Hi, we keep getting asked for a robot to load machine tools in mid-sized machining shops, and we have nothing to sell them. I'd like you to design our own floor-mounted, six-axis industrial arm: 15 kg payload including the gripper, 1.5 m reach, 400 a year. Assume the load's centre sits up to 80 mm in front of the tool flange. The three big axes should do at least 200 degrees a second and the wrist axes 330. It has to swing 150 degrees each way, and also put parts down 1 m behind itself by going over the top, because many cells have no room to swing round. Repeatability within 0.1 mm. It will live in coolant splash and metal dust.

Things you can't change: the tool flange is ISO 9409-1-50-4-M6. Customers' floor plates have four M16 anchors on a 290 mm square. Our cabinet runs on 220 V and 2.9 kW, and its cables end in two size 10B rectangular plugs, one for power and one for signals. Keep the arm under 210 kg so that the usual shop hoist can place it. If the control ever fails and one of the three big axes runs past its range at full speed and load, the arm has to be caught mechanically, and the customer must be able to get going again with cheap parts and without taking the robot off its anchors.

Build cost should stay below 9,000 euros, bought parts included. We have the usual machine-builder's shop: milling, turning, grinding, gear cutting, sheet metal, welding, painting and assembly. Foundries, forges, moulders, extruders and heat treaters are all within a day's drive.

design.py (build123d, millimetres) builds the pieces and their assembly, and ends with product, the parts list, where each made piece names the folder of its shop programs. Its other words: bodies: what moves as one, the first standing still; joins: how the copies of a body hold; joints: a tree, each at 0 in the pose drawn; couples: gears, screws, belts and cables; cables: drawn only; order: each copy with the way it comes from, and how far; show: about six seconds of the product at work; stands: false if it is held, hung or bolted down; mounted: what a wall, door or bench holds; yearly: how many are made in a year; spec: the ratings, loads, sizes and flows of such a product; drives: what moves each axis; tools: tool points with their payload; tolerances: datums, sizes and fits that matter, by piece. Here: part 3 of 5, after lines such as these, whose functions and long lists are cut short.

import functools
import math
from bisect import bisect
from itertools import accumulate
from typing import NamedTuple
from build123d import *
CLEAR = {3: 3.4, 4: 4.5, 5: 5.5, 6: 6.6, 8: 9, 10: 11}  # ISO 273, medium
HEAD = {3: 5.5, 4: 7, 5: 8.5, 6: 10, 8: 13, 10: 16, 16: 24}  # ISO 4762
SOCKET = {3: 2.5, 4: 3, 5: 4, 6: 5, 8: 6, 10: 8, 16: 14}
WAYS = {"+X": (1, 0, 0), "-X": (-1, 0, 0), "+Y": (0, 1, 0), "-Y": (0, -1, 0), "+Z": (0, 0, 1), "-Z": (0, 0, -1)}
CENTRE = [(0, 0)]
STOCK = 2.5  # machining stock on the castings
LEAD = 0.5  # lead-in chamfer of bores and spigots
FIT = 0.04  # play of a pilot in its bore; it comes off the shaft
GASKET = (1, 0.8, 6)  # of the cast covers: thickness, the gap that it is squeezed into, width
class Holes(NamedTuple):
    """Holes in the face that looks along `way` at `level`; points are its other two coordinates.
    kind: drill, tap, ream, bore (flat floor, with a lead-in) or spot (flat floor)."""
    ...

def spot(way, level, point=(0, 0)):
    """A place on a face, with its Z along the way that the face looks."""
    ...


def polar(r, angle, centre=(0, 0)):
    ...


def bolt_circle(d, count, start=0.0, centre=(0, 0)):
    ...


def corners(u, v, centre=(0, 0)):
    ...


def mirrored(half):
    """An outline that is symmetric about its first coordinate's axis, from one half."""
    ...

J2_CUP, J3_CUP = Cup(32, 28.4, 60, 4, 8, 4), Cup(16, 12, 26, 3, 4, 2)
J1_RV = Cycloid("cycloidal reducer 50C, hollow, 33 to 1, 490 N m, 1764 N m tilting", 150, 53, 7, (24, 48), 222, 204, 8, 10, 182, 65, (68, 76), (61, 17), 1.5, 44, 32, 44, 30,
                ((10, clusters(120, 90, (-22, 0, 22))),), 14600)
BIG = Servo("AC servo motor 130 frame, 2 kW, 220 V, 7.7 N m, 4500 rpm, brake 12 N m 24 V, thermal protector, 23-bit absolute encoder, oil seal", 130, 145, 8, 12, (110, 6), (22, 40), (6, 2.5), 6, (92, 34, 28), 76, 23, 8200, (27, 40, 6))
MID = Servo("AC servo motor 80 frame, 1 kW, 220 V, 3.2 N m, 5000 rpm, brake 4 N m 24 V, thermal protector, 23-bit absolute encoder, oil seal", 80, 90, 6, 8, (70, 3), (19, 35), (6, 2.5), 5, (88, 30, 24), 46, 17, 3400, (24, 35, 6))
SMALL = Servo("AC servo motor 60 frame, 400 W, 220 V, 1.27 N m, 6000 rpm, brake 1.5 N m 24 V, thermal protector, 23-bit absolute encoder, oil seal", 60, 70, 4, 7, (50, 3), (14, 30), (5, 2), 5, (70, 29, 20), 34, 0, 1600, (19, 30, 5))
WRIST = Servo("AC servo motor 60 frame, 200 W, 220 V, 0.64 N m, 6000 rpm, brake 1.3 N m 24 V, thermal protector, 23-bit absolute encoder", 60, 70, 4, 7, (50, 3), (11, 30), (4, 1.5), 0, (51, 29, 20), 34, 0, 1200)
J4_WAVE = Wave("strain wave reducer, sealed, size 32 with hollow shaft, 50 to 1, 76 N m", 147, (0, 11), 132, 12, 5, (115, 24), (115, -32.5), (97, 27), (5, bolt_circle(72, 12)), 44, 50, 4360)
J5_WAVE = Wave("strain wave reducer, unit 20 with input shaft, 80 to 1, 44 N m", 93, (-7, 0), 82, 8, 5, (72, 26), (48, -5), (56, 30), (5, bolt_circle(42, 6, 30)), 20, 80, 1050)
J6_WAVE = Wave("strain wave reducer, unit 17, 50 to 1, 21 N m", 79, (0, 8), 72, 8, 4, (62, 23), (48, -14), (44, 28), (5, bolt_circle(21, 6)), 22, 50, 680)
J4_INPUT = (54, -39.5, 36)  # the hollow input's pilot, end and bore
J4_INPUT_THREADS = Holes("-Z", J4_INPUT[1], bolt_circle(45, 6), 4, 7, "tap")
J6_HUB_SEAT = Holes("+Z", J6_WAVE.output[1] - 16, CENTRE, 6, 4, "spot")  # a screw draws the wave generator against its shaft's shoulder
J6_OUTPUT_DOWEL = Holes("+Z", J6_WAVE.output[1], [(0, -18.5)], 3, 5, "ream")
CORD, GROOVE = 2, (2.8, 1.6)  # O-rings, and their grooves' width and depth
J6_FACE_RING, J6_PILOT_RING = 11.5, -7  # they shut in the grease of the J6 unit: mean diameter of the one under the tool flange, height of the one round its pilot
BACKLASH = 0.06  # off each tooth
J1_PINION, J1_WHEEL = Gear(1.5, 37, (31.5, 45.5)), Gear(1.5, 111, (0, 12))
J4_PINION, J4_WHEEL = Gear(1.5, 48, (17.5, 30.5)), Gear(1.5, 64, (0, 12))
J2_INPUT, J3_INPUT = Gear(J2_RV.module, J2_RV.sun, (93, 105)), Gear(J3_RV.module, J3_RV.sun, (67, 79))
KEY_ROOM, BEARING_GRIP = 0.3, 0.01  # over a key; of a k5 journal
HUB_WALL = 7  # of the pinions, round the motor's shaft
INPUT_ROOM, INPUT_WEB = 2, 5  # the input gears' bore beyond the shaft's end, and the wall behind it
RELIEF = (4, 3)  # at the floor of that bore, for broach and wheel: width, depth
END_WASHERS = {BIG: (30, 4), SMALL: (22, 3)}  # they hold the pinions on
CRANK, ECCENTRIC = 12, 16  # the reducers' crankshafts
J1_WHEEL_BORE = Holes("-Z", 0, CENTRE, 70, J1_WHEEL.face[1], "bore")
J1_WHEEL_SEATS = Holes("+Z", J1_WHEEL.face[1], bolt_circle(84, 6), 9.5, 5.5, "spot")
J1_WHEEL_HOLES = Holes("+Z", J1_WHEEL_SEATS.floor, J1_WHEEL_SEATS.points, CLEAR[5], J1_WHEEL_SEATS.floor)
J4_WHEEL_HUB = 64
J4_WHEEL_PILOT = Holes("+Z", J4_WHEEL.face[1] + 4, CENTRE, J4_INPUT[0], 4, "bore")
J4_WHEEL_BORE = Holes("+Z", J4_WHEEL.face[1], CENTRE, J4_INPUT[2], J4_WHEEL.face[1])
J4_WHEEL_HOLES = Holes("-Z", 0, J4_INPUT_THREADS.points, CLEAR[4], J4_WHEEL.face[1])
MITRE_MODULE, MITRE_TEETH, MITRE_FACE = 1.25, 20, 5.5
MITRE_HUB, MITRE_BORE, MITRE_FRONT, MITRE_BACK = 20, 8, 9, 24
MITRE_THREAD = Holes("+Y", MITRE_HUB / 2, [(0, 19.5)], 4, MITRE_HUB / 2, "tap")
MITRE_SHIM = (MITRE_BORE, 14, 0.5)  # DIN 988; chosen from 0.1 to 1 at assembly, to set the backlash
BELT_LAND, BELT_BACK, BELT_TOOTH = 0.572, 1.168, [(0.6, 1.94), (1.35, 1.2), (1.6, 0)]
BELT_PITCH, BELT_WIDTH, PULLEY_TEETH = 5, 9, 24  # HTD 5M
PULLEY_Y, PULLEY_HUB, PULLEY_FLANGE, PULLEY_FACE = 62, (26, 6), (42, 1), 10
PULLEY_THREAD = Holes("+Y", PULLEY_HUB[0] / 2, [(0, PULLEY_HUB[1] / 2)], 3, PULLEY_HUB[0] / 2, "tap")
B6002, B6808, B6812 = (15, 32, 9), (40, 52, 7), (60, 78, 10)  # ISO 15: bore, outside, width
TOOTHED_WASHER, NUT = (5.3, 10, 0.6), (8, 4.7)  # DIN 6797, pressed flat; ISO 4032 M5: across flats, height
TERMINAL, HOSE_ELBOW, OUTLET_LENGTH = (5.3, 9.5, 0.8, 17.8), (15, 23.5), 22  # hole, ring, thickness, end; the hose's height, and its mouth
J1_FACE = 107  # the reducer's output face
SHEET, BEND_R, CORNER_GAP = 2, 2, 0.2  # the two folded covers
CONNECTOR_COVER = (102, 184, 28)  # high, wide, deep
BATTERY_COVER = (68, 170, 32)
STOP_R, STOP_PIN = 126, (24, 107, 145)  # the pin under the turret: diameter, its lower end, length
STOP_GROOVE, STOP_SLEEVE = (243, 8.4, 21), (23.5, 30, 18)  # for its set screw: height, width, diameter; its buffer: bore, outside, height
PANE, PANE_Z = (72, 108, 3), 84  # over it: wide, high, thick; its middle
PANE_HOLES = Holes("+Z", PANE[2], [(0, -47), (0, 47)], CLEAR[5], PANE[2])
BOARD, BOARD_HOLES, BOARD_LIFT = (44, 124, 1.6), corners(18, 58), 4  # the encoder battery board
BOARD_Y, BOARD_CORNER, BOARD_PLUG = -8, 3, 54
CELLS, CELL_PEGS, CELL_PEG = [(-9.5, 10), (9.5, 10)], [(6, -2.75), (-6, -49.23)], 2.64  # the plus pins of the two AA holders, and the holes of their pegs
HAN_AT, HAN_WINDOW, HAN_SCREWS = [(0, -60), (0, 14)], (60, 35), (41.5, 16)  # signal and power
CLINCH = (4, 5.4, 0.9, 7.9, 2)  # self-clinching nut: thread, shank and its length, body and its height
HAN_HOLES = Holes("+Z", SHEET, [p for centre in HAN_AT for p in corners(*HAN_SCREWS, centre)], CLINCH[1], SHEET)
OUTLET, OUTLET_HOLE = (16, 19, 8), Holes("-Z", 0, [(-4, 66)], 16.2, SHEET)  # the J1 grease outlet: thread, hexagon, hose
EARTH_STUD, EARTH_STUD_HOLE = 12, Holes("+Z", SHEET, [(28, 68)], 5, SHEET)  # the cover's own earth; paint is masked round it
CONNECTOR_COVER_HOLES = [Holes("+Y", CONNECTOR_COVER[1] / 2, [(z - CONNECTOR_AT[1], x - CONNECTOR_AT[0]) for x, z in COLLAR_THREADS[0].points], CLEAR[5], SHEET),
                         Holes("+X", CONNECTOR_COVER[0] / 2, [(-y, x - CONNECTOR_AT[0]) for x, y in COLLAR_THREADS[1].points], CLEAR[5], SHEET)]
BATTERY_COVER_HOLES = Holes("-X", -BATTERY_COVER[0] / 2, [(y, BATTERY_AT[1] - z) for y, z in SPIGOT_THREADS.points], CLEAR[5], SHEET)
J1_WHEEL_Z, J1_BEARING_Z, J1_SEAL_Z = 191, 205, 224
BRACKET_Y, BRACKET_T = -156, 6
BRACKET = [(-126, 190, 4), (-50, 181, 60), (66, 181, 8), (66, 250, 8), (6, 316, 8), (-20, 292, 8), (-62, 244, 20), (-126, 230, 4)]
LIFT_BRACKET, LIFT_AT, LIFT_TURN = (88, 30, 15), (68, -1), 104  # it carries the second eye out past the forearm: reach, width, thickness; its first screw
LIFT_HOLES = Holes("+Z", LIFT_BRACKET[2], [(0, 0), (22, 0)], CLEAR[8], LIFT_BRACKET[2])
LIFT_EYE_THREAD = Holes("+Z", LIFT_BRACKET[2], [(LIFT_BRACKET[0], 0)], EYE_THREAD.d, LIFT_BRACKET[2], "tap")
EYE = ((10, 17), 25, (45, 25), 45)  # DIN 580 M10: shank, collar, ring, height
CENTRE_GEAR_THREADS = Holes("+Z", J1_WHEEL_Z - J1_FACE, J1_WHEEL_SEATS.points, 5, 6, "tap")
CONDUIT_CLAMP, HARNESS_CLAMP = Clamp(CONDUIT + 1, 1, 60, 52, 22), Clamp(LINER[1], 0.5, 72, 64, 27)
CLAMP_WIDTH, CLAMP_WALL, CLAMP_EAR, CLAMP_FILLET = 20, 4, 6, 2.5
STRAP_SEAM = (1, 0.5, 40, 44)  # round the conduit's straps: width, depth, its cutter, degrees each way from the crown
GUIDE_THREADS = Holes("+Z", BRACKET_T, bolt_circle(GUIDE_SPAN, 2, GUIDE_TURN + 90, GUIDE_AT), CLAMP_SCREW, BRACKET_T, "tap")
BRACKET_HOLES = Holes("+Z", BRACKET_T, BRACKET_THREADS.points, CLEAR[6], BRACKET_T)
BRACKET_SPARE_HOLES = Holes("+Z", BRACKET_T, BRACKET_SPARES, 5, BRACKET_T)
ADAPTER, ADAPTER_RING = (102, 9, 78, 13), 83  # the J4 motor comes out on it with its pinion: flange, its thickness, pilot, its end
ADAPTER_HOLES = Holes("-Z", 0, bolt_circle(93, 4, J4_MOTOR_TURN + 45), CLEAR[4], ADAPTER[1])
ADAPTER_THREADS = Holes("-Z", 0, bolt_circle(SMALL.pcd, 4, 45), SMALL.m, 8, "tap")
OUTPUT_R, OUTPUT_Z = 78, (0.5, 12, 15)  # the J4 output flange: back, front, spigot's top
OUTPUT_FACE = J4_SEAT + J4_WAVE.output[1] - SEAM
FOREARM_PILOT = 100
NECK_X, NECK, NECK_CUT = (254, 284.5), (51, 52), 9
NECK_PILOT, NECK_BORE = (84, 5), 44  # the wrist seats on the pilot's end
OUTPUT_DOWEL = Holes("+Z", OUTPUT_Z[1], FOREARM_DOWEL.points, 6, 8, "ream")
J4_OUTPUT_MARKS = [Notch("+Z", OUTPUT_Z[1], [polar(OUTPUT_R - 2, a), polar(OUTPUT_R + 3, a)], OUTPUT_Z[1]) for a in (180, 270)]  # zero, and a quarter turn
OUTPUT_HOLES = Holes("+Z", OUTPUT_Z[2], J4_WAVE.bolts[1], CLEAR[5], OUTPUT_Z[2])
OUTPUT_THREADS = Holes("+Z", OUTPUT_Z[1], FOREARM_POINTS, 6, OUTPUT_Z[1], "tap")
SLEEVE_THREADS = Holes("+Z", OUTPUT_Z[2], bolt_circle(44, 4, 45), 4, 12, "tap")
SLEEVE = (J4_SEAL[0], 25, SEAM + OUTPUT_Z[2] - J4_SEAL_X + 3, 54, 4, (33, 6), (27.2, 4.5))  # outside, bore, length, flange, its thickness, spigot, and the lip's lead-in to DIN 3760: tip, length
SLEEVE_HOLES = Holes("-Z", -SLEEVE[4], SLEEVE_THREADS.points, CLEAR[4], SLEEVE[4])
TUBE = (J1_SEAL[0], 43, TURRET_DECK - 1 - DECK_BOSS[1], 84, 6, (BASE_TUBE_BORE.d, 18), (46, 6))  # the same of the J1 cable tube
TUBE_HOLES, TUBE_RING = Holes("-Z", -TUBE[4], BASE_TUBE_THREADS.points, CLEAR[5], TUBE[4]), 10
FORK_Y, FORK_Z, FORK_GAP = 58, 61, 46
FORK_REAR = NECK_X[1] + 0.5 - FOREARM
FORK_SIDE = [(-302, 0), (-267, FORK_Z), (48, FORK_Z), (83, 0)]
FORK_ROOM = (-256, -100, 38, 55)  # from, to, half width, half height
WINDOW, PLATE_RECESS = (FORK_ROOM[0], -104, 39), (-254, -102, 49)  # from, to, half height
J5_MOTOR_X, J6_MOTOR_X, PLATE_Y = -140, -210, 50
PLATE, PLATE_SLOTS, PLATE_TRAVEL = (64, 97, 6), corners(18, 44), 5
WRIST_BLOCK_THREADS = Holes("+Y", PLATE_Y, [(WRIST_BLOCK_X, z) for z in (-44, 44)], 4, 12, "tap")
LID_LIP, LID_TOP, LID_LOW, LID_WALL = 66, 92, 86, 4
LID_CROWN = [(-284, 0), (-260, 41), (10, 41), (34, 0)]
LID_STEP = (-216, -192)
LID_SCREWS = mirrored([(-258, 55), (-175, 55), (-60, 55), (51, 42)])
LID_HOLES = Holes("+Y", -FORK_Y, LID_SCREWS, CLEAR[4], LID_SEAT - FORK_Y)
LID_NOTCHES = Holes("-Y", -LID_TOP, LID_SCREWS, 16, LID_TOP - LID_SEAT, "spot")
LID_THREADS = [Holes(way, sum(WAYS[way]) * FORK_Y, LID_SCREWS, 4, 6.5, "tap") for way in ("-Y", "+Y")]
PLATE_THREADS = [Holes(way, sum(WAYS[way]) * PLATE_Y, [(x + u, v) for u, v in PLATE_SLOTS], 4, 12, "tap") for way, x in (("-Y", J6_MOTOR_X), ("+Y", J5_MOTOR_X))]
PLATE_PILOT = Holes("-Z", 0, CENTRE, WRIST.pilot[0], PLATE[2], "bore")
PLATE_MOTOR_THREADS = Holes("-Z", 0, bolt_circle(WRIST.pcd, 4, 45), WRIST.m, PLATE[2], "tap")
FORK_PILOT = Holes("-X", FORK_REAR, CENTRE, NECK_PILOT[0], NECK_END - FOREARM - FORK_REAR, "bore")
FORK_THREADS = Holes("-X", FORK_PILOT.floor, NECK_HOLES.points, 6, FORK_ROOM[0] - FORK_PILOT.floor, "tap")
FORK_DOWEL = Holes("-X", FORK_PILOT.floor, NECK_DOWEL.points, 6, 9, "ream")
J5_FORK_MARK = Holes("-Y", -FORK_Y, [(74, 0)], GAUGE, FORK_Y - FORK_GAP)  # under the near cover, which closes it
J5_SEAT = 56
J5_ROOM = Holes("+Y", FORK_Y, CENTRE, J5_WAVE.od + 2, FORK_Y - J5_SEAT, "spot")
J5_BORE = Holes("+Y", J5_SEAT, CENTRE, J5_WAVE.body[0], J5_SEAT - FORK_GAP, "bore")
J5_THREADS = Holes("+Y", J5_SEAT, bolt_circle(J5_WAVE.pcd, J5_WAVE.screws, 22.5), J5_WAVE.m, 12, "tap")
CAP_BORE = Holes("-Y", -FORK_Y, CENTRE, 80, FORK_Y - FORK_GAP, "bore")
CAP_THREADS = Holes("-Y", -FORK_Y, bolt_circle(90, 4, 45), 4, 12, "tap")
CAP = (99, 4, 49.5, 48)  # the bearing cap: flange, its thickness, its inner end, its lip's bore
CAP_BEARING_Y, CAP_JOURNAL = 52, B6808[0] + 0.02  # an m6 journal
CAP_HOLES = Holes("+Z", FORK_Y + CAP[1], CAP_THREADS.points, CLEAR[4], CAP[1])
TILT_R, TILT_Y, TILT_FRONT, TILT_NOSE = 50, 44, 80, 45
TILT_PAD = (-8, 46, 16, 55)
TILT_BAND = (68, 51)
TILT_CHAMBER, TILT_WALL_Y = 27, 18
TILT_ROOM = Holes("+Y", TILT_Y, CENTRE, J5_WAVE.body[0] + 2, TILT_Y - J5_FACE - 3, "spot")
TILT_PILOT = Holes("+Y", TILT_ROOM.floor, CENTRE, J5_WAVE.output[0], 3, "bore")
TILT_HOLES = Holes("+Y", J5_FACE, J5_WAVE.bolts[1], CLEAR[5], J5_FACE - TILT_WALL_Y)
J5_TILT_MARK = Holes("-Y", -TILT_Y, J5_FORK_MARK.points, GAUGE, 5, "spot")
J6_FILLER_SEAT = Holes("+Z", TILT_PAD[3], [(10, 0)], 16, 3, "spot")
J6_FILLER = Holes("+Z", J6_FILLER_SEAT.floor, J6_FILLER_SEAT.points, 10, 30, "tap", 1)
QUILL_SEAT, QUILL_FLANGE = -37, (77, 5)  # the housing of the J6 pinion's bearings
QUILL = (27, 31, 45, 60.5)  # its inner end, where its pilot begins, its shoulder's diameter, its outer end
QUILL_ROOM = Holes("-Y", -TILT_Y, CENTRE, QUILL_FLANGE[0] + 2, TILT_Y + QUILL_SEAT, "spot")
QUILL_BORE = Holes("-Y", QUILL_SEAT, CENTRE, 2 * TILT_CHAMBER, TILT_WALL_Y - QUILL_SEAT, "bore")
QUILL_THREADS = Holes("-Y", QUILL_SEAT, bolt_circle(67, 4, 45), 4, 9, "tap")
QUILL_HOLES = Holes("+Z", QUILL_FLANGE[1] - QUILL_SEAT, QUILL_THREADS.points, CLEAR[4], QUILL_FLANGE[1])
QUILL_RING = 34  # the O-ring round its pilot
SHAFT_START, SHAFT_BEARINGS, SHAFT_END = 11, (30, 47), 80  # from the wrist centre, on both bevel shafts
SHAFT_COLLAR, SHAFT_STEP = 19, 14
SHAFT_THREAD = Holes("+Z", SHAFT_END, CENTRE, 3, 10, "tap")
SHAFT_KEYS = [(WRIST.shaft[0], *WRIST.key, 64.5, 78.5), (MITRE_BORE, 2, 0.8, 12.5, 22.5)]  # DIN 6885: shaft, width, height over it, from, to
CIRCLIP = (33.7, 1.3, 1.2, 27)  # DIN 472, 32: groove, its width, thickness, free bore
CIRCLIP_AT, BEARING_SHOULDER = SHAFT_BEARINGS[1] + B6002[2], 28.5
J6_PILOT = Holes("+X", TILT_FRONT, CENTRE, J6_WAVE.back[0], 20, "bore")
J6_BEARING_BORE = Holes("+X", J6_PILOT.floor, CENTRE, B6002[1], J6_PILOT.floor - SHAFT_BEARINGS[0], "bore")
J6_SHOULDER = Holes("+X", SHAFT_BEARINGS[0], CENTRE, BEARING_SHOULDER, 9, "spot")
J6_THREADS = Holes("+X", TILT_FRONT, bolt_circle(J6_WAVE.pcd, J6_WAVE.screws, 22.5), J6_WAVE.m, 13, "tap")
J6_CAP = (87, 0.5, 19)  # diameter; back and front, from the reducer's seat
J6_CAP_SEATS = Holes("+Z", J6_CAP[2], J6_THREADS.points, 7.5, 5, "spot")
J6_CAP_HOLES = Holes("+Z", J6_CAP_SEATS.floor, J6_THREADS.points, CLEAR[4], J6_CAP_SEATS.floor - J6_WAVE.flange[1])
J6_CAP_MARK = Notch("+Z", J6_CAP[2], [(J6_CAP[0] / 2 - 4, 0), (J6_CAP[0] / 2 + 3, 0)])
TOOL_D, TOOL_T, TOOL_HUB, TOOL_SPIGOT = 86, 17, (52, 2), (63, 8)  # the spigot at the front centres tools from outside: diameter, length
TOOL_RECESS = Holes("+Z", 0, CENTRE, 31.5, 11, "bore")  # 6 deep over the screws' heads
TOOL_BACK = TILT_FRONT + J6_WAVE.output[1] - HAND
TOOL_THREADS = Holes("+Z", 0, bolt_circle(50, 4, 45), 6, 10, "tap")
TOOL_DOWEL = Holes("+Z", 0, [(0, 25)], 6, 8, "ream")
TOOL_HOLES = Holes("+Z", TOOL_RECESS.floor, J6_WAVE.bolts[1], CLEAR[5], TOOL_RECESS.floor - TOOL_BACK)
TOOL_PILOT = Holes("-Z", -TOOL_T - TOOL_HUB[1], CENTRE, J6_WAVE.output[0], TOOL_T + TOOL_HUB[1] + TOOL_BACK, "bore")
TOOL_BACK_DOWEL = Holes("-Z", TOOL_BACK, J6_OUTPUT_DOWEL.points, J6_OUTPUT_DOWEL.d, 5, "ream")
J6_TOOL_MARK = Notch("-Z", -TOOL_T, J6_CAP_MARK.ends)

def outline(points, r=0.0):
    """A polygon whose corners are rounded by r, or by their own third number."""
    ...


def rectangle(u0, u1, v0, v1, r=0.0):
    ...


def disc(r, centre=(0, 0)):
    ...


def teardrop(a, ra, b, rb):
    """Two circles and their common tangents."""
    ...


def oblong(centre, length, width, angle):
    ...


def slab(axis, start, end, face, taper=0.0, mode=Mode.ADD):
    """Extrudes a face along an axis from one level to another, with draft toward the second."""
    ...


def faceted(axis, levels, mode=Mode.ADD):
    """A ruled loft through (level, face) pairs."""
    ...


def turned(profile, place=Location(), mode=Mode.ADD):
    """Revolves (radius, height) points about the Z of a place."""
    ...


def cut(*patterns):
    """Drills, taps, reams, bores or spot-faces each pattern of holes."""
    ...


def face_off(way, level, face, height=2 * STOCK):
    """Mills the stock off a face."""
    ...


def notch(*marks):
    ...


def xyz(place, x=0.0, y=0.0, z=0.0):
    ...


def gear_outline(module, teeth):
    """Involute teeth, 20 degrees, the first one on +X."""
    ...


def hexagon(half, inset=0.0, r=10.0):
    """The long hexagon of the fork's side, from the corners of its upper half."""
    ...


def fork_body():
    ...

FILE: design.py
@functools.cache
def fork_hollow():
    x0, x1, y, z = FORK_ROOM
    side = FORK_Y + STOCK + 5
    with BuildPart() as room:
        slab("X", x0, x1, outline(corners(y, z), 8))
        slab("Y", -side, side, rectangle(*WINDOW[:2], -WINDOW[2], WINDOW[2], 6))
        slab("X", FORK_REAR - STOCK - 5, x0 + 1, disc(NECK_BORE / 2))
        for bore in (J5_BORE, CAP_BORE):
            slab("Y", math.copysign(FORK_GAP - 5, bore.level), math.copysign(side, bore.level), disc(bore.d / 2 - STOCK))
    return room.part


def make_wrist_fork():
    with BuildPart() as fork:
        add(fork_body())
        add(fork_hollow(), mode=Mode.SUBTRACT)
        for way in ("-Y", "+Y"):
            face_off(way, FORK_Y * sum(WAYS[way]), rectangle(-320, 100, -70, 70))
            face_off(way, PLATE_Y * sum(WAYS[way]), rectangle(*PLATE_RECESS[:2], -PLATE_RECESS[2], PLATE_RECESS[2], 6), 12)
        face_off("-X", FORK_REAR, rectangle(-NECK[0] - 1, NECK[0] + 1, -70, 70), 30)
        cut(FORK_PILOT, FORK_THREADS, FORK_DOWEL, J5_ROOM, J5_BORE, J5_THREADS, CAP_BORE, CAP_THREADS, *LID_THREADS, *PLATE_THREADS, WRIST_BLOCK_THREADS)
        cut(J5_FORK_MARK)
    return fork.part


def lid_shape(wall=0.0):
    rim = FORK_Y - STOCK - bool(wall)
    with BuildPart(mode=Mode.PRIVATE) as lid:
        faceted("Y", [(-rim, hexagon(FORK_SIDE, wall, 10 - wall)), (-LID_LIP + 0.4 * wall, hexagon(FORK_SIDE, wall + 0.4, 10 - wall)), (-LID_TOP + wall, hexagon(LID_CROWN, 0.45 * wall, 10 - wall))])
        chevrons = [(-y + wall, outline(mirrored([(x + 0.2 * wall, 0, 0), (x + 0.2 * wall + 36, 70, 0), (-320, 70, 0)]))) for y, x in ((LID_LOW, LID_STEP[0]), (LID_TOP + 1, LID_STEP[1] + 4))]
        faceted("Y", chevrons, mode=Mode.SUBTRACT)
    return lid.part


@functools.cache
def wrist_cover_hollow():
    with BuildPart() as room:
        add(lid_shape(LID_WALL))
        for point in LID_SCREWS:
            slab("Y", -LID_TOP, -FORK_Y + STOCK + 1, disc(12.5, point), 2, mode=Mode.SUBTRACT)
        slab("Y", -LID_TOP, -FORK_Y + STOCK + 1, disc(7, J5_FORK_MARK.points[0]), 2, mode=Mode.SUBTRACT)
    return room.part


def make_wrist_cover():
    with BuildPart() as lid:
        add(lid_shape())
        add(wrist_cover_hollow(), mode=Mode.SUBTRACT)
        face_off("+Y", -FORK_Y - GASKET[1], rectangle(-320, 100, -70, 70))
        cut(LID_NOTCHES, LID_HOLES)
    return lid.part


def wrist_gasket_outline():
    with BuildSketch(mode=Mode.PRIVATE) as gasket:
        add(hexagon(FORK_SIDE))
        add(hexagon(FORK_SIDE, GASKET[2], 4), mode=Mode.SUBTRACT)
        add([disc(5.5, point) for point in LID_SCREWS + J5_FORK_MARK.points])
        add([disc(LID_HOLES.d / 2, point) for point in LID_SCREWS], mode=Mode.SUBTRACT)
    return gasket.face()


def make_wrist_gasket():
    with BuildPart() as gasket:
        slab("Z", 0, GASKET[0], wrist_gasket_outline())
    return gasket.part


@functools.cache
def tilt_body():
    x0, x1, y, z = TILT_PAD
    with BuildPart() as tilt:
        slab("Y", -TILT_Y - STOCK, TILT_Y + STOCK, disc(TILT_R))
        turned([(0, 0), (TILT_NOSE - 2, 0), (TILT_NOSE - 2, TILT_BAND[0] - 4), (TILT_BAND[1], TILT_BAND[0], 2), (TILT_BAND[1], TILT_FRONT + STOCK), (0, TILT_FRONT + STOCK)], spot("+X", 0))
        for way in (-1, 1):
            slab("Z", 0, way * z, rectangle(x0 - 2, x1 + 2, -y - 2, y + 2, 5), 2)
            slab("Y", way * (TILT_Y + STOCK), way * 70, rectangle(-60, 100, -60, 60), mode=Mode.SUBTRACT)
    return tilt.part


@functools.cache
def tilt_hollow():
    side = TILT_Y + STOCK + 5
    with BuildPart() as room:
        slab("Y", -side, TILT_WALL_Y - STOCK, disc(TILT_CHAMBER - STOCK))
        slab("Y", TILT_ROOM.floor + STOCK, side, disc(TILT_ROOM.d / 2 - STOCK))
        turned([(0, 0), (12, 0), (12, J6_PILOT.floor + STOCK), (J6_PILOT.d / 2 - STOCK, J6_PILOT.floor + STOCK), (J6_PILOT.d / 2 - STOCK, TILT_FRONT + STOCK + 5), (0, TILT_FRONT + STOCK + 5)], spot("+X", 0))
    return room.part


def make_tilt_housing():
    with BuildPart() as tilt:
        add(tilt_body())
        add(tilt_hollow(), mode=Mode.SUBTRACT)
        for way in ("-Y", "+Y"):
            face_off(way, TILT_Y * sum(WAYS[way]), rectangle(-60, 100, -60, 60))
        face_off("+X", TILT_FRONT, disc(70))
        cut(TILT_ROOM, TILT_PILOT, TILT_HOLES, QUILL_ROOM, QUILL_BORE, QUILL_THREADS, J6_PILOT, J6_BEARING_BORE, J6_SHOULDER, J6_THREADS, J5_TILT_MARK, J6_FILLER_SEAT, J6_FILLER)
        slab("X", CIRCLIP_AT, CIRCLIP_AT + CIRCLIP[1], disc(CIRCLIP[0] / 2), mode=Mode.SUBTRACT)
    return tilt.part


# ================================================================ gears


def keyed_bore(motor, start, end):
    """An H7 bore for a motor's shaft, with a keyway to DIN 6885."""
    r, (width, height) = motor.shaft[0] / 2, motor.key
    slab("Z", start, end, disc(r), mode=Mode.SUBTRACT)
    slab("Z", start, end, rectangle(0, r + height + KEY_ROOM, -width / 2, width / 2), mode=Mode.SUBTRACT)


def pinion_profile(gear, motor):
    """The turned blank, from the motor's face outward."""
    r, hub, (z0, z1) = motor.shaft[0] / 2, motor.shaft[0] / 2 + HUB_WALL, gear.face
    return [(r + LEAD, motor.collar), (hub, motor.collar), (hub, z0), *gear.rim, (r, z1), (r, motor.collar + LEAD)]


def input_profile(gear, motor):
    r, hub, tip, neck, (z0, z1) = motor.shaft[0] / 2, motor.shaft[0] / 2 + HUB_WALL - 1, gear.tip / 2, gear.root / 2 - 0.1, gear.face
    floor, hole = motor.shaft[1] + INPUT_ROOM, CLEAR[motor.end] / 2
    return [(r + LEAD, motor.collar), (hub, motor.collar), (hub, floor + INPUT_WEB - 2), (neck + 2, floor + INPUT_WEB), (neck, floor + INPUT_WEB + 2), (neck, z0 - 2), (tip, z0), *gear.rim[2:],
            (hole, z1), (hole, floor), (r, floor), (r, motor.collar + LEAD)]


def teeth(gear, start=None):
    slab("Z", gear.face[0] if start is None else start, gear.face[1], disc(gear.tip / 2 + 1).cut(gear_outline(gear.module, gear.teeth)), mode=Mode.SUBTRACT)


def pinion(gear, motor):
    with BuildPart() as part:
        turned(pinion_profile(gear, motor))
        teeth(gear)
        keyed_bore(motor, motor.collar, gear.face[1])
    return part.part


def input_gear(gear, motor):
    with BuildPart() as part:
        turned(input_profile(gear, motor))
        teeth(gear, gear.face[0] - 2)
        floor = motor.shaft[1] + INPUT_ROOM
        slab("Z", floor - RELIEF[0], floor, disc(motor.shaft[0] / 2 + RELIEF[1]), mode=Mode.SUBTRACT)
        keyed_bore(motor, motor.collar, floor - RELIEF[0])
    return part.part

def make_j1_pinion():
    return pinion(J1_PINION, BIG)


def make_j4_pinion():
    return pinion(J4_PINION, SMALL)


def make_j2_input_gear():
    return input_gear(J2_INPUT, BIG)


def make_j3_input_gear():
    return input_gear(J3_INPUT, MID)


def j1_wheel_profile():
    r, width = J1_WHEEL_BORE.d / 2, J1_WHEEL.face[1]
    return [(r + LEAD, 0), *J1_WHEEL.rim, (r, width), (r, LEAD)]


def make_j1_wheel():
    with BuildPart() as wheel:
        turned(j1_wheel_profile())
        teeth(J1_WHEEL)
        cut(J1_WHEEL_SEATS, J1_WHEEL_HOLES)
    return wheel.part


def j4_wheel_profile():
    pilot, bore, hub, width, top = J4_WHEEL_PILOT.d / 2, J4_WHEEL_BORE.d / 2, J4_WHEEL_HUB / 2, J4_WHEEL.face[1], J4_WHEEL_PILOT.level
    return [(bore, 0), *J4_WHEEL.rim, (hub, width), (hub, top), (pilot + LEAD, top), (pilot, top - LEAD), (pilot, width), (bore, width)]


def make_j4_wheel():
    with BuildPart() as wheel:
        turned(j4_wheel_profile())
        teeth(J4_WHEEL)
        cut(J4_WHEEL_HOLES)
    return wheel.part


# ================================================================ turned pieces


def sleeve_profile(outside, bore, length, flange, thick, spigot, lead):
    """A cable tube: its flange lies under z = 0, its spigot (diameter, length) centres it, and its cone opens the seal's lip from the spring's side."""
    r, s = outside / 2, (spigot[0] - FIT) / 2
    return [(bore / 2 + 1, -thick), (flange / 2, -thick), (flange / 2, 0), (s, 0), (s, spigot[1] - LEAD), (s - LEAD, spigot[1]), (r, spigot[1]), (r, length - lead[1]), (lead[0] / 2, length),
            (bore / 2 + LEAD, length), (bore / 2, length - LEAD), (bore / 2, 1 - thick)]


def make_j1_cable_tube():
    with BuildPart() as tube:
        turned(sleeve_profile(*TUBE))
        r = TUBE[5][0] / 2
        slab("Z", TUBE_RING - GROOVE[0] / 2, TUBE_RING + GROOVE[0] / 2, disc(r).cut(disc(r - GROOVE[1])), mode=Mode.SUBTRACT)
        cut(TUBE_HOLES)
    return tube.part


def stop_pin_profile():
    r, length = (STOP_PIN[0] - FIT) / 2, STOP_PIN[2]
    return [(0, 0), (r - 1, 0), (r, 2), (r, length - 2), (r - 1, length), (0, length)]


def stop_pin_groove():
    height, width, _ = STOP_GROOVE
    return height - STOP_PIN[1] - width / 2, height - STOP_PIN[1] + width / 2


def make_j1_stop_pin():
    with BuildPart() as pin:
        turned(stop_pin_profile())
        slab("Z", *stop_pin_groove(), disc(STOP_PIN[0]).cut(disc(STOP_GROOVE[2] / 2)), mode=Mode.SUBTRACT)
    return pin.part


def cup_profile(cup):
    hole = cup.holes.d / 2
    return [(hole, 0), (cup.d / 2, 0), (cup.d / 2, cup.length), (cup.bore / 2, cup.length), (cup.bore / 2, cup.floor), (hole, cup.floor)]


def crush_cup(cup):
    with BuildPart() as part:
        turned(cup_profile(cup))
    return part.part


def make_j2_crush_cup():
    return crush_cup(J2_CUP)


def make_j3_crush_cup():
    return crush_cup(J3_CUP)


def make_j4_cable_sleeve():
    with BuildPart() as sleeve:
        turned(sleeve_profile(*SLEEVE))
        cut(SLEEVE_HOLES)
    return sleeve.part


def output_profile():
    (back, front, top), bore, recess, spigot = OUTPUT_Z, SLEEVE[5][0] / 2, J4_WAVE.output[0] / 2, (FOREARM_PILOT - FIT) / 2
    return [(recess + LEAD, back), (OUTPUT_R, back), (OUTPUT_R, front), (spigot, front), (spigot, top - LEAD), (spigot - LEAD, top), (bore + LEAD, top), (bore, top - LEAD), (bore, OUTPUT_FACE),
            (recess, OUTPUT_FACE), (recess, back + LEAD)]


def make_j4_output_flange():
    with BuildPart() as flange:
        turned(output_profile())
        cut(OUTPUT_HOLES, OUTPUT_THREADS, SLEEVE_THREADS, OUTPUT_DOWEL)
        notch(*J4_OUTPUT_MARKS)
    return flange.part


def shaft_profile():
    seat, journal, end, (a, b), width = (MITRE_BORE - 0.02) / 2, (B6002[0] + BEARING_GRIP) / 2, (WRIST.shaft[0] - 0.02) / 2, SHAFT_BEARINGS, B6002[2]
    shoulder = MITRE_BACK + MITRE_SHIM[2]
    return [(0, SHAFT_START), (seat - LEAD, SHAFT_START), (seat, SHAFT_START + LEAD), (seat, shoulder), (SHAFT_STEP / 2, shoulder), (SHAFT_STEP / 2, a - LEAD), (journal, a), (journal, a + width),
            (SHAFT_COLLAR / 2, a + width), (SHAFT_COLLAR / 2, b), (journal, b), (journal, b + width), (SHAFT_STEP / 2, b + width + LEAD), (SHAFT_STEP / 2, PULLEY_Y), (end, PULLEY_Y),
            (end, SHAFT_END - LEAD), (end - LEAD, SHAFT_END), (0, SHAFT_END)]


def key_outline(width, start, end):
    return oblong((0, (start + end) / 2), end - start, width, 90)


def make_bevel_shaft():
    with BuildPart() as shaft:
        turned(shaft_profile())
        for d, width, height, *ends in SHAFT_KEYS:
            face_off("+X", d / 2 + height - width, key_outline(width, *ends))
        cut(SHAFT_THREAD)
    return shaft.part


def quill_profile():
    (inner, pilot, shoulder, outer), (flange, thick), seat = QUILL, QUILL_FLANGE, -QUILL_SEAT
    p, journal, bore = (QUILL_BORE.d - FIT) / 2, CAP_JOURNAL / 2, B6002[1] / 2
    return [(BEARING_SHOULDER / 2, inner), (bore + 4, inner), (bore + 4, pilot), (p - LEAD, pilot), (p, pilot + LEAD), (p, seat), (flange / 2, seat), (flange / 2, seat + thick), (shoulder / 2, seat + thick),
            (shoulder / 2, CAP_BEARING_Y), (journal, CAP_BEARING_Y), (journal, outer - LEAD), (journal - LEAD, outer), (bore + LEAD, outer), (bore, outer - LEAD), (bore, SHAFT_BEARINGS[0]),
            (BEARING_SHOULDER / 2, SHAFT_BEARINGS[0])]


def make_pinion_housing():
    with BuildPart() as quill:
        turned(quill_profile())
        slab("Z", CIRCLIP_AT, CIRCLIP_AT + CIRCLIP[1], disc(CIRCLIP[0] / 2), mode=Mode.SUBTRACT)
        r = QUILL_BORE.d / 2
        slab("Z", QUILL_RING - GROOVE[0] / 2, QUILL_RING + GROOVE[0] / 2, disc(r).cut(disc(r - GROOVE[1])), mode=Mode.SUBTRACT)
        cut(QUILL_HOLES)
    return quill.part


def cap_profile():
    (flange, thick, inner, lip), p, bore, floor = CAP, (CAP_BORE.d - FIT) / 2, B6808[1] / 2, CAP_BEARING_Y + B6808[2] + 0.5  # the outer ring floats
    return [(bore + LEAD, inner), (p - LEAD, inner), (p, inner + LEAD), (p, FORK_Y), (flange / 2, FORK_Y), (flange / 2, FORK_Y + thick), (lip / 2, FORK_Y + thick), (lip / 2, floor), (bore, floor), (bore, inner + LEAD)]


def make_bearing_cap():
    with BuildPart() as cap:
        turned(cap_profile())
        cut(CAP_HOLES)
    return cap.part


def j6_cap_profile():
    (d, back, front), room, neck = J6_CAP, J6_WAVE.od / 2 + 0.15, J6_WAVE.body[0] / 2 + 0.15
    return [(room + LEAD, back), (d / 2, back), (d / 2, front - LEAD), (d / 2 - LEAD, front), (neck, front), (neck, J6_WAVE.flange[1]), (room, J6_WAVE.flange[1]), (room, back + LEAD)]


def adapter_profile():
    (flange, thick, pilot, end), bore = ADAPTER, SMALL.pilot[0] / 2
    p = (pilot - FIT) / 2
    return [(bore + LEAD, 0), (flange / 2, 0), (flange / 2, thick), (p, thick), (p, end - LEAD), (p - LEAD, end), (bore, end), (bore, LEAD)]


def make_j4_motor_adapter():
    with BuildPart() as adapter:
        turned(adapter_profile())
        face_off("-Z", ADAPTER[1], disc((ADAPTER_RING + GROOVE[0]) / 2).cut(disc((ADAPTER_RING - GROOVE[0]) / 2)), GROOVE[1])
        cut(ADAPTER_HOLES, ADAPTER_THREADS)
    return adapter.part


def make_j6_cap():
    with BuildPart() as cap:
        turned(j6_cap_profile())
        cut(J6_CAP_SEATS, J6_CAP_HOLES)
        notch(J6_CAP_MARK)
    return cap.part


def tool_profile():
    r, hub, pilot, recess, back = TOOL_D / 2, TOOL_HUB[0] / 2, TOOL_PILOT.d / 2, TOOL_RECESS.d / 2, TOOL_PILOT.level
    spigot, step = (TOOL_SPIGOT[0] - FIT) / 2, -TOOL_SPIGOT[1]
    return [(0, TOOL_BACK), (pilot, TOOL_BACK), (pilot, back + LEAD), (pilot + LEAD, back), (hub, back), (hub, -TOOL_T), (r - 1, -TOOL_T), (r, 1 - TOOL_T), (r, step - 1), (r - 1, step), (spigot, step), (spigot, -LEAD), (spigot - LEAD, 0), (recess + LEAD, 0), (recess, -LEAD),
            (recess, TOOL_RECESS.floor), (0, TOOL_RECESS.floor)]


def make_tool_flange():
    with BuildPart() as flange:
        turned(tool_profile())
        cut(TOOL_THREADS, TOOL_DOWEL, TOOL_HOLES, TOOL_BACK_DOWEL)
        notch(J6_TOOL_MARK)
    return flange.part


# ================================================================ plates, clamps and folded covers


def make_conduit_bracket():
    with BuildPart() as bracket:
        slab("Z", 0, BRACKET_T, outline(BRACKET))
        cut(BRACKET_HOLES, BRACKET_SPARE_HOLES, GUIDE_THREADS)
    return bracket.part


def make_motor_plate():
    with BuildPart() as plate:
        slab("Z", 0, PLATE[2], outline(corners(PLATE[0] / 2, PLATE[1] / 2), 4))
        for point in PLATE_SLOTS:  # they tension the belt
            slab("Z", 0, PLATE[2], oblong(point, PLATE_TRAVEL + CLEAR[4], CLEAR[4], 0), mode=Mode.SUBTRACT)
        cut(PLATE_PILOT, PLATE_MOTOR_THREADS)
    return plate.part


def make_lifting_bracket():
    with BuildPart() as bracket:
        slab("Z", 0, LIFT_BRACKET[2], lifting_outline())
        cut(LIFT_HOLES, LIFT_EYE_THREAD)
    return bracket.part


def lifting_outline():
    reach, width, _ = LIFT_BRACKET
    return oblong((reach / 2, 0), reach + width, width, 0)


def pane_outline():
    return outline(corners(PANE[0] / 2, PANE[1] / 2), 6).cut(*(disc(PANE_HOLES.d / 2, p) for p in PANE_HOLES.points)).face()


def make_stop_window():
    with BuildPart() as pane:
        slab("Z", 0, PANE[2], pane_outline())
    return pane.part


def saddle_outline(c):
    return rectangle(-c.length / 2, c.length / 2, 0, c.axis).cut(disc(c.bore / 2, (0, c.axis + c.bite))).face()


def strap_outline(c):
    centre = (0, c.axis - c.bite)
    with BuildSketch(mode=Mode.PRIVATE) as strap:
        add([disc(c.bore / 2 + CLAMP_WALL, centre), rectangle(-c.length / 2, c.length / 2, c.axis - CLAMP_EAR, c.axis + CLAMP_EAR)])
        fillet([v for v in strap.vertices() if abs(v.X) < c.span / 2 and v.Y > c.axis + 1], CLAMP_FILLET)
        add([disc(c.bore / 2, centre), rectangle(-c.length, c.length, 0, c.axis)], mode=Mode.SUBTRACT)
    return strap.face()


def seam_arc():
    """The middle of the seam's cutter runs on it: radius, and its start, crown and end."""
    c, (_, depth, cutter, spread) = CONDUIT_CLAMP, STRAP_SEAM
    r = c.bore / 2 + CLAMP_WALL - depth + cutter / 2
    return r, [polar(r, 90 + a, (0, c.axis - c.bite)) for a in (spread, 0, -spread)]


def clamp_half(c, face):
    with BuildPart(mode=Mode.PRIVATE) as half:
        slab("X", -CLAMP_WIDTH / 2, CLAMP_WIDTH / 2, face)
        cut(c.holes)
    return half.part


def make_clamp_saddle():
    return clamp_half(CONDUIT_CLAMP, saddle_outline(CONDUIT_CLAMP))


def make_clamp_strap():
    width, _, cutter, _ = STRAP_SEAM
    with BuildSketch(mode=Mode.PRIVATE) as seam:
        SlotArc(Edge.make_three_point_arc(*seam_arc()[1]), cutter)
    with BuildPart() as strap:
        add(clamp_half(CONDUIT_CLAMP, strap_outline(CONDUIT_CLAMP)))
        slab("X", -width / 2, width / 2, seam.face(), mode=Mode.SUBTRACT)
    return strap.part


def make_harness_saddle():
    return clamp_half(HARNESS_CLAMP, saddle_outline(HARNESS_CLAMP))


def make_harness_strap():
    return clamp_half(HARNESS_CLAMP, strap_outline(HARNESS_CLAMP))


def folded_box(length, width, height):
    """A lid of sheet with four flanges; its outer face is z = 0. The long flanges close the corners."""
    bend = BEND_R + SHEET
    x, y = length / 2 - bend, width / 2 - bend
    with BuildPart(mode=Mode.PRIVATE) as box:
        slab("Z", 0, SHEET, outline(corners(x, y)))
        for axis, at, span, ear in (("Y", x, y, width / 2), ("X", y, x, length / 2 - SHEET - CORNER_GAP)):
            for way in (-1, 1):
                centre = (way * at, bend)
                slab(axis, -span, span, (disc(bend, centre).cut(disc(BEND_R, centre)) & rectangle(*sorted((way * at, way * (at + bend))), 0, bend)).face())
                slab(axis, -ear, ear, rectangle(*sorted((way * (at + BEND_R), way * (at + bend))), bend, height))
    return box.part


def make_connector_cover():
    with BuildPart() as cover:
        add(folded_box(*CONNECTOR_COVER))
        for centre in HAN_AT:
            slab("Z", 0, SHEET, outline(corners(HAN_WINDOW[0] / 2, HAN_WINDOW[1] / 2, centre), 2), mode=Mode.SUBTRACT)
        cut(HAN_HOLES, OUTLET_HOLE, EARTH_STUD_HOLE, *CONNECTOR_COVER_HOLES)
    return cover.part


def make_battery_cover():
    with BuildPart() as cover:
        add(folded_box(*BATTERY_COVER))
        cut(BATTERY_COVER_HOLES)
    return cover.part


def make_battery_board():
    with BuildPart() as board:
        slab("Z", 0, BOARD[2], outline(corners(BOARD[0] / 2, BOARD[1] / 2), BOARD_CORNER))
        cut(Holes("+Z", BOARD[2], BOARD_HOLES, 3.2, BOARD[2]), Holes("+Z", BOARD[2], [(x + u, y + v) for x, y in CELLS for u, v in CELL_PEGS], CELL_PEG, BOARD[2]))
    return board.part


# ================================================================ bought: reducers and motors


def pockets(*patterns):
    """Plain blind holes of a bought piece; threads stand at their major diameter."""
    cut(*(h._replace(kind="spot") for h in patterns))


def carrier_threads(rv):
    return [Holes("-Z", 0, points, m, 2 * m, "tap") for m, points in rv.bolts]


def cycloid_case(rv):
    (z0, z1), r, pilot, nose, (_, ring) = rv.flange, rv.carrier / 2 + 0.4, rv.pilot / 2, (rv.pcd - HEAD[rv.m]) / 2 - 1, rv.rings[1]
    waist = math.hypot(*rv.crank_points[0]) + ECCENTRIC / 2 + 0.4  # pins, discs, bearings and seal are drawn as one with the case
    with BuildPart() as case:
        turned([(r, rv.nose), (nose, rv.nose), (nose, z0), (rv.od / 2, z0), (rv.od / 2, z1), (pilot - 0.01, z1), (pilot - 0.01, ring - GROOVE[0] / 2), (pilot - GROOVE[1], ring - GROOVE[0] / 2),
                (pilot - GROOVE[1], ring + GROOVE[0] / 2), (pilot - 0.01, ring + GROOVE[0] / 2), (pilot - 0.01, rv.length - 1), (pilot - 1, rv.length), (r, rv.length), (r, z1), (waist, z1), (waist, z0), (r, z0)])
        cut(Holes("-Z", z0, rv.case_points, CLEAR[rv.m], z1 - z0))
    return case.part


def cycloid_carrier(rv):
    (z0, z1), r, end, (ring, _) = rv.flange, rv.carrier / 2 - 0.01, rv.length + 1, rv.rings[0]
    inner, outer, waist = (ring - GROOVE[0]) / 2, (ring + GROOVE[0]) / 2, math.hypot(*rv.crank_points[0]) + ECCENTRIC / 2 - 1
    with BuildPart() as carrier:
        turned([(rv.bore / 2, 0), (inner, 0), (inner, GROOVE[1]), (outer, GROOVE[1]), (outer, 0), (r - LEAD, 0), (r, LEAD), (r, z0 - 0.3), (waist, z0 - 0.3), (waist, z1 + 0.3), (r, z1 + 0.3), (r, end),
                (rv.recess[0] / 2, end), (rv.recess[0] / 2, end - rv.recess[1]), (rv.bore / 2, end - rv.recess[1])])
        pockets(*carrier_threads(rv), Holes("-Z", 0, rv.crank_points, CRANK + 0.2, end), Holes("+Z", z1 + 0.3, rv.crank_points, ECCENTRIC + 0.4, z1 - z0 + 0.6))
        if rv.gears[1] < end:
            pockets(Holes("-Z", 0, rv.crank_points, rv.module * (rv.planet + 2) + 2, rv.gears[1] + 0.3))
    return carrier.part


def cycloid_crank(rv):
    """A crankshaft with its spur gear."""
    (z0, z1), end = rv.gears, rv.length + 1
    with BuildPart() as crank:
        slab("Z", z0, z1, gear_outline(rv.module, rv.planet))
        slab("Z", *((z0 - 3, end - 2) if z1 < end else (2, z1 + 1.5)), disc(CRANK / 2))
        slab("Z", *rv.flange, disc(ECCENTRIC / 2))
    return crank.part


def make_j1_centre_gear():
    rv, wheel, bore, journal = J1_RV, J1_WHEEL_Z - J1_FACE, J1_RV.bore / 2, (B6812[0] + BEARING_GRIP) / 2
    low, shoulder = rv.length + 1.3 - rv.recess[1], J1_BEARING_Z - J1_FACE
    flange, pilot = J1_WHEEL_BORE.d / 2 + 13, J1_WHEEL_BORE.d / 2 - 0.01
    with BuildPart() as gear:
        turned([(bore, low), (journal, low), (journal, wheel - 6), (flange, wheel - 6), (flange, wheel), (pilot, wheel), (pilot, shoulder - 2), (journal + 2.5, shoulder - 2), (journal + 2.5, shoulder),
                (journal, shoulder), (journal, shoulder + B6812[2]), (bore, shoulder + B6812[2])])
        slab("Z", rv.gears[0] - 1, rv.gears[1] + 1, gear_outline(rv.module, rv.sun).cut(disc(bore + 1)))
        pockets(CENTRE_GEAR_THREADS)
    return gear.part


def wave_threads(w):
    return Holes("+Z", w.output[1], w.bolts[1], w.bolts[0], 9, "tap")


def wave_case(w):
    (z0, z1), (body, top), (back, end), out, hole = w.flange, w.body, w.back, w.output[0] / 2 + 0.4, w.shaft / 2 + 0.4
    seat, floor = 0.01, w.output[1] - 16
    with BuildPart() as case:
        turned([(hole, end), (back / 2 - seat, end), (back / 2 - seat, z0), (w.od / 2, z0), (w.od / 2, z1), (body / 2 - seat, z1), (body / 2 - seat, top - LEAD), (body / 2 - LEAD, top), (out, top),
                (out, floor), (hole, floor)])
        cut(Holes("+Z", z1, bolt_circle(w.pcd, w.screws, 0 if w is J4_WAVE else 22.5), CLEAR[w.m], z1 - z0))
        if w is J6_WAVE:
            slab("Z", J6_PILOT_RING - GROOVE[0] / 2, J6_PILOT_RING + GROOVE[0] / 2, disc(back / 2).cut(disc(back / 2 - GROOVE[1])), mode=Mode.SUBTRACT)
    return case.part


def wave_output(w):
    (d, top), floor = w.output, w.output[1] - 15.7
    with BuildPart() as output:
        turned([(0, floor), (d / 2 - 0.01, floor), (d / 2 - 0.01, top - LEAD), (d / 2 - LEAD, top), (0, top)])
        pockets(wave_threads(w))
        if w is J4_WAVE:
            cut(Holes("+Z", top, CENTRE, w.shaft + 0.8, 16))
        if w is J6_WAVE:
            pockets(J6_OUTPUT_DOWEL, Holes("+Z", top, CENTRE, J6_HUB_SEAT.d + 1, 16))
            slab("Z", top - GROOVE[1], top, disc((J6_FACE_RING + GROOVE[0]) / 2).cut(disc((J6_FACE_RING - GROOVE[0]) / 2)), mode=Mode.SUBTRACT)
    return output.part


def make_j4_reducer_input():
    (pilot, end, bore), w = J4_INPUT, J4_WAVE
    with BuildPart() as shaft:
        turned([(bore / 2, end), (pilot / 2 - LEAD, end), (pilot / 2 - 0.01, end + LEAD), (pilot / 2 - 0.01, w.back[1] - 0.3), (w.shaft / 2, w.back[1] - 0.3), (w.shaft / 2, w.output[1] - 1), (bore / 2, w.output[1] - 1)])
        pockets(J4_INPUT_THREADS)
    return shaft.part


def shaft_key(motor, start, end):
    r, (width, height) = motor.shaft[0] / 2, motor.key
    slab("X", 0, r + height, oblong((0, (start + end) / 2), abs(end - start), width - 0.02, 90))


def make_j5_reducer_input():
    w, shoulder, end = J5_WAVE, J5_SEAT - PULLEY_Y, J5_SEAT - SHAFT_END
    with BuildPart() as shaft:
        turned([(0, end), (WRIST.shaft[0] / 2 - 0.01, end), (WRIST.shaft[0] / 2 - 0.01, shoulder), (w.shaft / 2, shoulder), (w.shaft / 2, w.output[1] - 16), (0, w.output[1] - 16)])
        shaft_key(WRIST, end + 1.5, shoulder - 2.5)
    return shaft.part


def make_j6_reducer_input():
    w, start = J6_WAVE, PULLEY_Y - TILT_FRONT
    with BuildPart() as hub:
        slab("Z", start, w.output[1] - 16, disc(w.shaft / 2))
        keyed_bore(WRIST, start, SHAFT_END - TILT_FRONT + 1)
        cut(Holes("-Z", start, CENTRE, WRIST.shaft[0], 2, "bore"), J6_HUB_SEAT, J6_HUB_SEAT._replace(d=CLEAR[SHAFT_THREAD.d], depth=16))
    return hub.part


def motor_outline(motor, less=0.0):
    """Square, with each corner cut off flat for the screws."""
    half = motor.frame / 2 - less
    return outline(corners(half, half)).cut(*(Pos(*polar(motor.pcd / 2 - HEAD[motor.m] / 2 - 1, a)) * Rot(Z=a) * rectangle(0, 60, -30, 30) for a in (45, 135, 225, 315))).face()


def motor_stator(motor):
    half, (pilot, height), back, bore = motor.frame / 2, motor.pilot, -motor.lengths[0], motor.rotor / 2 + 0.6
    shaft, ring = motor.shaft[0] / 2 + 2.9, pilot / 2 + 2.5
    with BuildPart() as stator:
        slab("Z", -motor.flange, 0, outline(corners(half, half), motor.frame / 12))
        slab("Z", back, -motor.flange, motor_outline(motor, 1))
        slab("Z", 0, height, disc(pilot / 2 - 0.01))
        turned([(0, height), (shaft, height), (shaft, -motor.flange), (bore, -motor.flange), (bore, back + 6), (shaft, back + 6), (shaft, back), (0, back)], mode=Mode.SUBTRACT)
        slab("Z", -GROOVE[1], 0, disc(ring + GROOVE[0] / 2).cut(disc(ring - GROOVE[0] / 2)), mode=Mode.SUBTRACT)
        cut(Holes("+Z", 0, bolt_circle(motor.pcd, 4, 45), CLEAR[motor.m], motor.flange))
        if motor.seal:
            pockets(Holes("+Z", height, CENTRE, *motor.seal[1:]))
    return stator.part


def seal_place(motor):
    """The oil seal lies flush in the pilot, its spring toward the grease."""
    return Pos(0, 0, motor.pilot[1] - motor.seal[2])


def motor_end_thread(motor):
    return Holes("+Z", motor.shaft[1], CENTRE, motor.end, 3 * motor.end, "tap")


def motor_rotor(motor):
    """Shaft with its key, magnet rotor, brake disc and encoder disc."""
    (d, end), (stator, brake, encoder), core = motor.shaft, motor.lengths, motor.rotor / 2
    r, journal, disc_at, code_at = d / 2 - 0.01, d / 2 + 2.5, -stator - brake / 2, -stator - brake - encoder / 2
    with BuildPart() as rotor:
        turned([(0, end), (r - LEAD, end), (r, end - LEAD), (r, motor.collar), (journal, motor.collar), (journal, -motor.flange - 0.4), (core, -motor.flange - 0.4), (core, 6.4 - stator), (journal, 6.4 - stator),
                (journal, disc_at + 2), (core, disc_at + 2), (core, disc_at - 2), (4, disc_at - 2), (4, code_at + 1), (core - 4, code_at + 1), (core - 4, code_at - 1), (0, code_at - 1)])
        shaft_key(motor, end - 2.5, motor.collar + 3 if motor.end else end - 16)
        if motor.end:
            pockets(motor_end_thread(motor))
    return rotor.part

def socket_place(motor, k):
    """The power and brake socket (0) and the encoder's socket (1), with Z outward and Y toward the shaft."""
    stator, brake, encoder = motor.lengths
    side = (1 - 2 * k) * motor.frame / 8
    return spot("+X", motor.frame / 2 - 1, (side, -stator - (brake + encoder / 2 if k else brake / 2)))


def socket_thread(motor, k):
    place = socket_place(motor, k)
    return {"male": True, "d": motor.socket, "pitch": 1, "from": xyz(place, 0, 0, 2), "to": xyz(place, 0, 0, 14)}


def motor_socket(motor, k):
    r = motor.socket / 2 or 6
    turned([(0, -motor.frame / 6), (r, -motor.frame / 6), (r, 14 if motor.socket else 8), (0, 14 if motor.socket else 8)], socket_place(motor, k))


def motor_brake(motor):
    (stator, brake, _), core, journal = motor.lengths, motor.rotor / 2 + 0.6, motor.shaft[0] / 2 + 2.9
    middle = -stator - brake / 2
    with BuildPart() as housing:
        slab("Z", -stator - brake, -stator, motor_outline(motor, 1))
        motor_socket(motor, 0)
        turned([(0, -stator), (journal, -stator), (journal, middle + 2.3), (core, middle + 2.3), (core, middle - 2.3), (4.4, middle - 2.3), (4.4, -stator - brake), (0, -stator - brake)], mode=Mode.SUBTRACT)
    return housing.part


def motor_encoder(motor):
    front, r, room = -sum(motor.lengths[:2]), 0.4 * motor.frame, motor.rotor / 2 - 2
    back = front - motor.lengths[2]
    with BuildPart() as cap:
        turned([(0, front), (r, front), (r, back, 4), (0, back)])
        motor_socket(motor, 1)
        slab("Z", back + 3, front, disc(room), mode=Mode.SUBTRACT)
    return cap.part


def motor_plug(motor):
    """An angled, keyed plug with a coupling nut; its cable leaves along +Y."""
    r = motor.socket / 2
    with BuildPart() as plug:
        turned([(r, 3), (r + 2.5, 3), (r + 2.5, 15), (r + 1, 15), (r + 1, 15 + 2 * r, 4), (0, 15 + 2 * r), (0, 14), (r, 14)])
        slab("Y", 0, r + 6, disc(0.6 * r, (0, 15 + r)))
    return plug.part


# ================================================================ bought: belts, gears, bearings and small parts


def make_pulley():
    (hub, hub_l), (flange, thick), r = PULLEY_HUB, PULLEY_FLANGE, PULLEY_TEETH * BELT_PITCH / (2 * math.pi) - BELT_LAND
    z0, z1 = hub_l + thick, hub_l + thick + PULLEY_FACE
    groove = outline([(r + 0.3, 1.65, 0), (r - 2.16, 1.53, 1.4), (r - 2.16, -1.53, 1.4), (r + 0.3, -1.65, 0)])
    with BuildPart() as pulley:
        turned([(0, LEAD), (WRIST.shaft[0] / 2, LEAD), (WRIST.shaft[0] / 2 + LEAD, 0), (hub / 2, 0), (hub / 2, hub_l), (flange / 2, hub_l), (flange / 2, z0), (r - 3, z0), (r - 3, z1), (flange / 2, z1), (flange / 2, z1 + thick), (0, z1 + thick)])
        slab("Z", z0, z1, disc(r).cut(*(Rot(Z=360 * k / PULLEY_TEETH) * groove for k in range(PULLEY_TEETH))).face())
        keyed_bore(WRIST, 0, z1 + thick)
        pockets(PULLEY_THREAD)
    return pulley.part


def belt(span):
    """Round two equal pulleys, at the origin and at span along X."""
    r = PULLEY_TEETH * BELT_PITCH / (2 * math.pi)

    def point(s, h):
        laps, s = divmod(s, span + math.pi * r)
        x, y = (s - span / 2, r + h) if s < span else polar(r + h, 90 - math.degrees((s - span) / r), (span / 2, 0))
        return (span / 2 + x, y) if laps % 2 == 0 else (span / 2 - x, -y)

    tooth = [(-u, h) for u, h in BELT_TOOTH[::-1]] + BELT_TOOTH
    inside = [point((k + 0.5) * BELT_PITCH + u, -BELT_LAND - h) for k in range(2 * span // BELT_PITCH + PULLEY_TEETH) for u, h in tooth]
    with BuildPart() as loop:
        slab("Z", -BELT_WIDTH / 2, BELT_WIDTH / 2, Face(teardrop((0, 0), r + BELT_BACK, (span, 0), r + BELT_BACK).outer_wire(), [Wire.make_polygon(inside)]))
    return loop.part


def make_mitre_gear():
    """Straight teeth that run toward the cone's apex at the origin."""
    m, pitch = MITRE_MODULE, MITRE_MODULE * MITRE_TEETH / 2
    cone, points = pitch * math.sqrt(2), []
    flank = [(h * m, (math.pi * m / 4 - 2 * BACKLASH - h * m * 0.364 - 0.09 * m * h * (h > 0)) / pitch) for h in (-1.25, 0, 0.5, 0.95)]
    for k in range(MITRE_TEETH):
        for h, half in [(h, -w) for h, w in flank] + flank[::-1]:
            points.append(polar((cone + h) / (cone - h), 360 * k / MITRE_TEETH + math.degrees(half)))
    inner, rise = pitch - MITRE_FACE / math.sqrt(2), m / math.sqrt(2)
    with BuildPart() as gear:
        faceted("Z", [(z, Face(Wire.make_polygon([(x * z, y * z) for x, y in points]))) for z in (6, 16)])
        turned([(0, MITRE_FRONT), (inner - 0.6, MITRE_FRONT), (inner + 1.4, inner - 1.4), (pitch + 2 * rise, pitch - 2 * rise), (pitch - 2 * rise, pitch + 2 * rise), (0, pitch + 2 * rise)], mode=Mode.INTERSECT)
        slab("Z", pitch + 1.5 * rise, MITRE_BACK, disc(MITRE_HUB / 2))
        cut(Holes("+Z", MITRE_BACK, CENTRE, MITRE_BORE, MITRE_BACK, "bore"))
        _, width, height, *_ = SHAFT_KEYS[1]
        slab("Z", 0, MITRE_BACK, rectangle(0, MITRE_BORE / 2 + height + KEY_ROOM, -width / 2, width / 2), mode=Mode.SUBTRACT)
        pockets(MITRE_THREAD)
    return gear.part


def ring(bore, outside, width, edge=0.3):
    with BuildPart() as part:
        slab("Z", 0, width, disc(outside / 2).cut(disc(bore / 2)))
        if width > 1:
            chamfer(part.edges().filter_by(GeomType.CIRCLE), edge)
    return part.part


def inner_ring(bore, outside, width):
    return ring(bore, bore + 0.32 * (outside - bore), width)


def outer_ring(bore, outside, width):
    """With the balls and their cage."""
    return ring(bore + 0.32 * (outside - bore) + 0.1, outside, width)


def shaft_seal(d, outside, w):
    """The lip's open side looks up."""
    r, h = d / 2, (outside - d) / 2
    case = [(0.93, 0), (1, 0.1), (1, 0.9), (0.93, 1), (0.76, 1), (0.72, 0.95), (0.72, 0.28)]
    lip = [(0.3, 0.28), (0.25, 0.42), (0.3, 0.56), (0.36, 0.8), (0.3, 0.95), (0.23, 0.95), (0, 0.72), (0.205, 0.28), (0.22, 0)]
    with BuildPart() as seal:
        turned([(r + a * h, b * w) for a, b in case] + [(r + a * w, b * w) for a, b in lip])
    return seal.part


def o_ring(mean):
    with BuildPart() as part:
        Torus(mean / 2, CORD / 2)
    return part.part


def make_circlip():
    with BuildPart() as clip:
        slab("Z", 0, CIRCLIP[2], disc(CIRCLIP[0] / 2).cut(disc(CIRCLIP[3] / 2 + 0.5, (0.5, 0)), rectangle(0, 20, -3, 3)).face())
    return clip.part


def end_washer(motor):
    return ring(CLEAR[motor.end], *END_WASHERS[motor])


def make_spacer():
    return ring(3.2, 6, BOARD_LIFT)


def key(d, width, height, *ends):
    with BuildPart() as part:
        slab("X", d / 2 + height - width, d / 2 + height, key_outline(width, *ends))
    return part.part


def hexagon_body(start, end, across, mode=Mode.ADD):
    slab("Z", start, end, outline(bolt_circle(across / math.cos(math.pi / 6), 6)), mode=mode)


def hexagon_socket(top, across, depth):
    hexagon_body(top - depth, top, across, Mode.SUBTRACT)


@functools.cache
def cap_screw(m, length):
    r, head = m / 2, HEAD[m] / 2
    with BuildPart() as screw:
        turned([(0, -length), (r - 0.5, -length), (r, 0.5 - length), (r, 0), (head, 0), (head, 0.9 * m), (head - 0.09 * m, m), (0, m)])
        hexagon_socket(m, SOCKET[m], 0.55 * m)
    return screw.part


@functools.cache
def button_screw(m, length):
    r, head, top = m / 2, 0.95 * m - 0.075 * m * (m > 5), 0.55 * m
    with BuildPart() as screw:
        turned([(0, -length), (r - 0.5, -length), (r, 0.5 - length), (r, 0), (head, 0), (head, 0.15 * top), (0.85 * head, 0.6 * top, m / 2), (0.4 * head, top), (0, top)])
        hexagon_socket(top, SOCKET[m] - 1, 0.3 * m)
    return screw.part


def set_screw(m, length):
    with BuildPart() as screw:
        turned([(0, -length), (m / 2 - 0.5, -length), (m / 2, 0.5 - length), (m / 2, 0), (0, 0)])
        hexagon_socket(0, m / 2, 2)
    return screw.part


def make_screw_plug():
    with BuildPart() as plug:
        turned([(0, -8), (4.3, -8), (5, -7.3), (5, 0), (7, 0), (7, 2.5), (6.5, 3), (0, 3)])
        hexagon_socket(3, 5, 5)
    return plug.part


def make_eye_bolt():
    (m, length), collar, (outer, inner), height = EYE
    with BuildPart() as bolt:
        turned([(0, -length), (m / 2 - 1, -length), (m / 2, 1 - length), (m / 2, 0), (collar / 2, 0), (collar / 2, 3.6), (1.5, 8), (0, 8)])
        with Locations(Location((0, 0, height - outer / 2), (90, 0, 0))):
            Torus((outer + inner) / 4, (outer - inner) / 4)
    return bolt.part


def make_clinch_nut():
    m, shank, length, body, height = CLINCH
    with BuildPart() as nut:
        turned([(m / 2, -length), (shank / 2, -length), (shank / 2, 0), (body / 2, 0), (body / 2, height), (m / 2, height)])
    return nut.part


def make_ring_terminal():
    """The wire leaves along +X."""
    with BuildPart() as terminal:
        slab("Z", 0, TERMINAL[2], teardrop((0, 0), TERMINAL[1] / 2, (9, 0), 1.7).cut(disc(TERMINAL[0] / 2)))
        slab("X", 7.3, TERMINAL[3], disc(2.45, (0, 2.5)))
    return terminal.part


def make_toothed_washer():
    bore, outside, thick = TOOTHED_WASHER
    with BuildPart() as washer:
        slab("Z", 0, thick, disc(outside / 2).cut(disc(bore / 2), *(oblong(polar(outside / 2, a), 2.6, 1.2, a) for a in range(0, 360, 45))).face())
    return washer.part
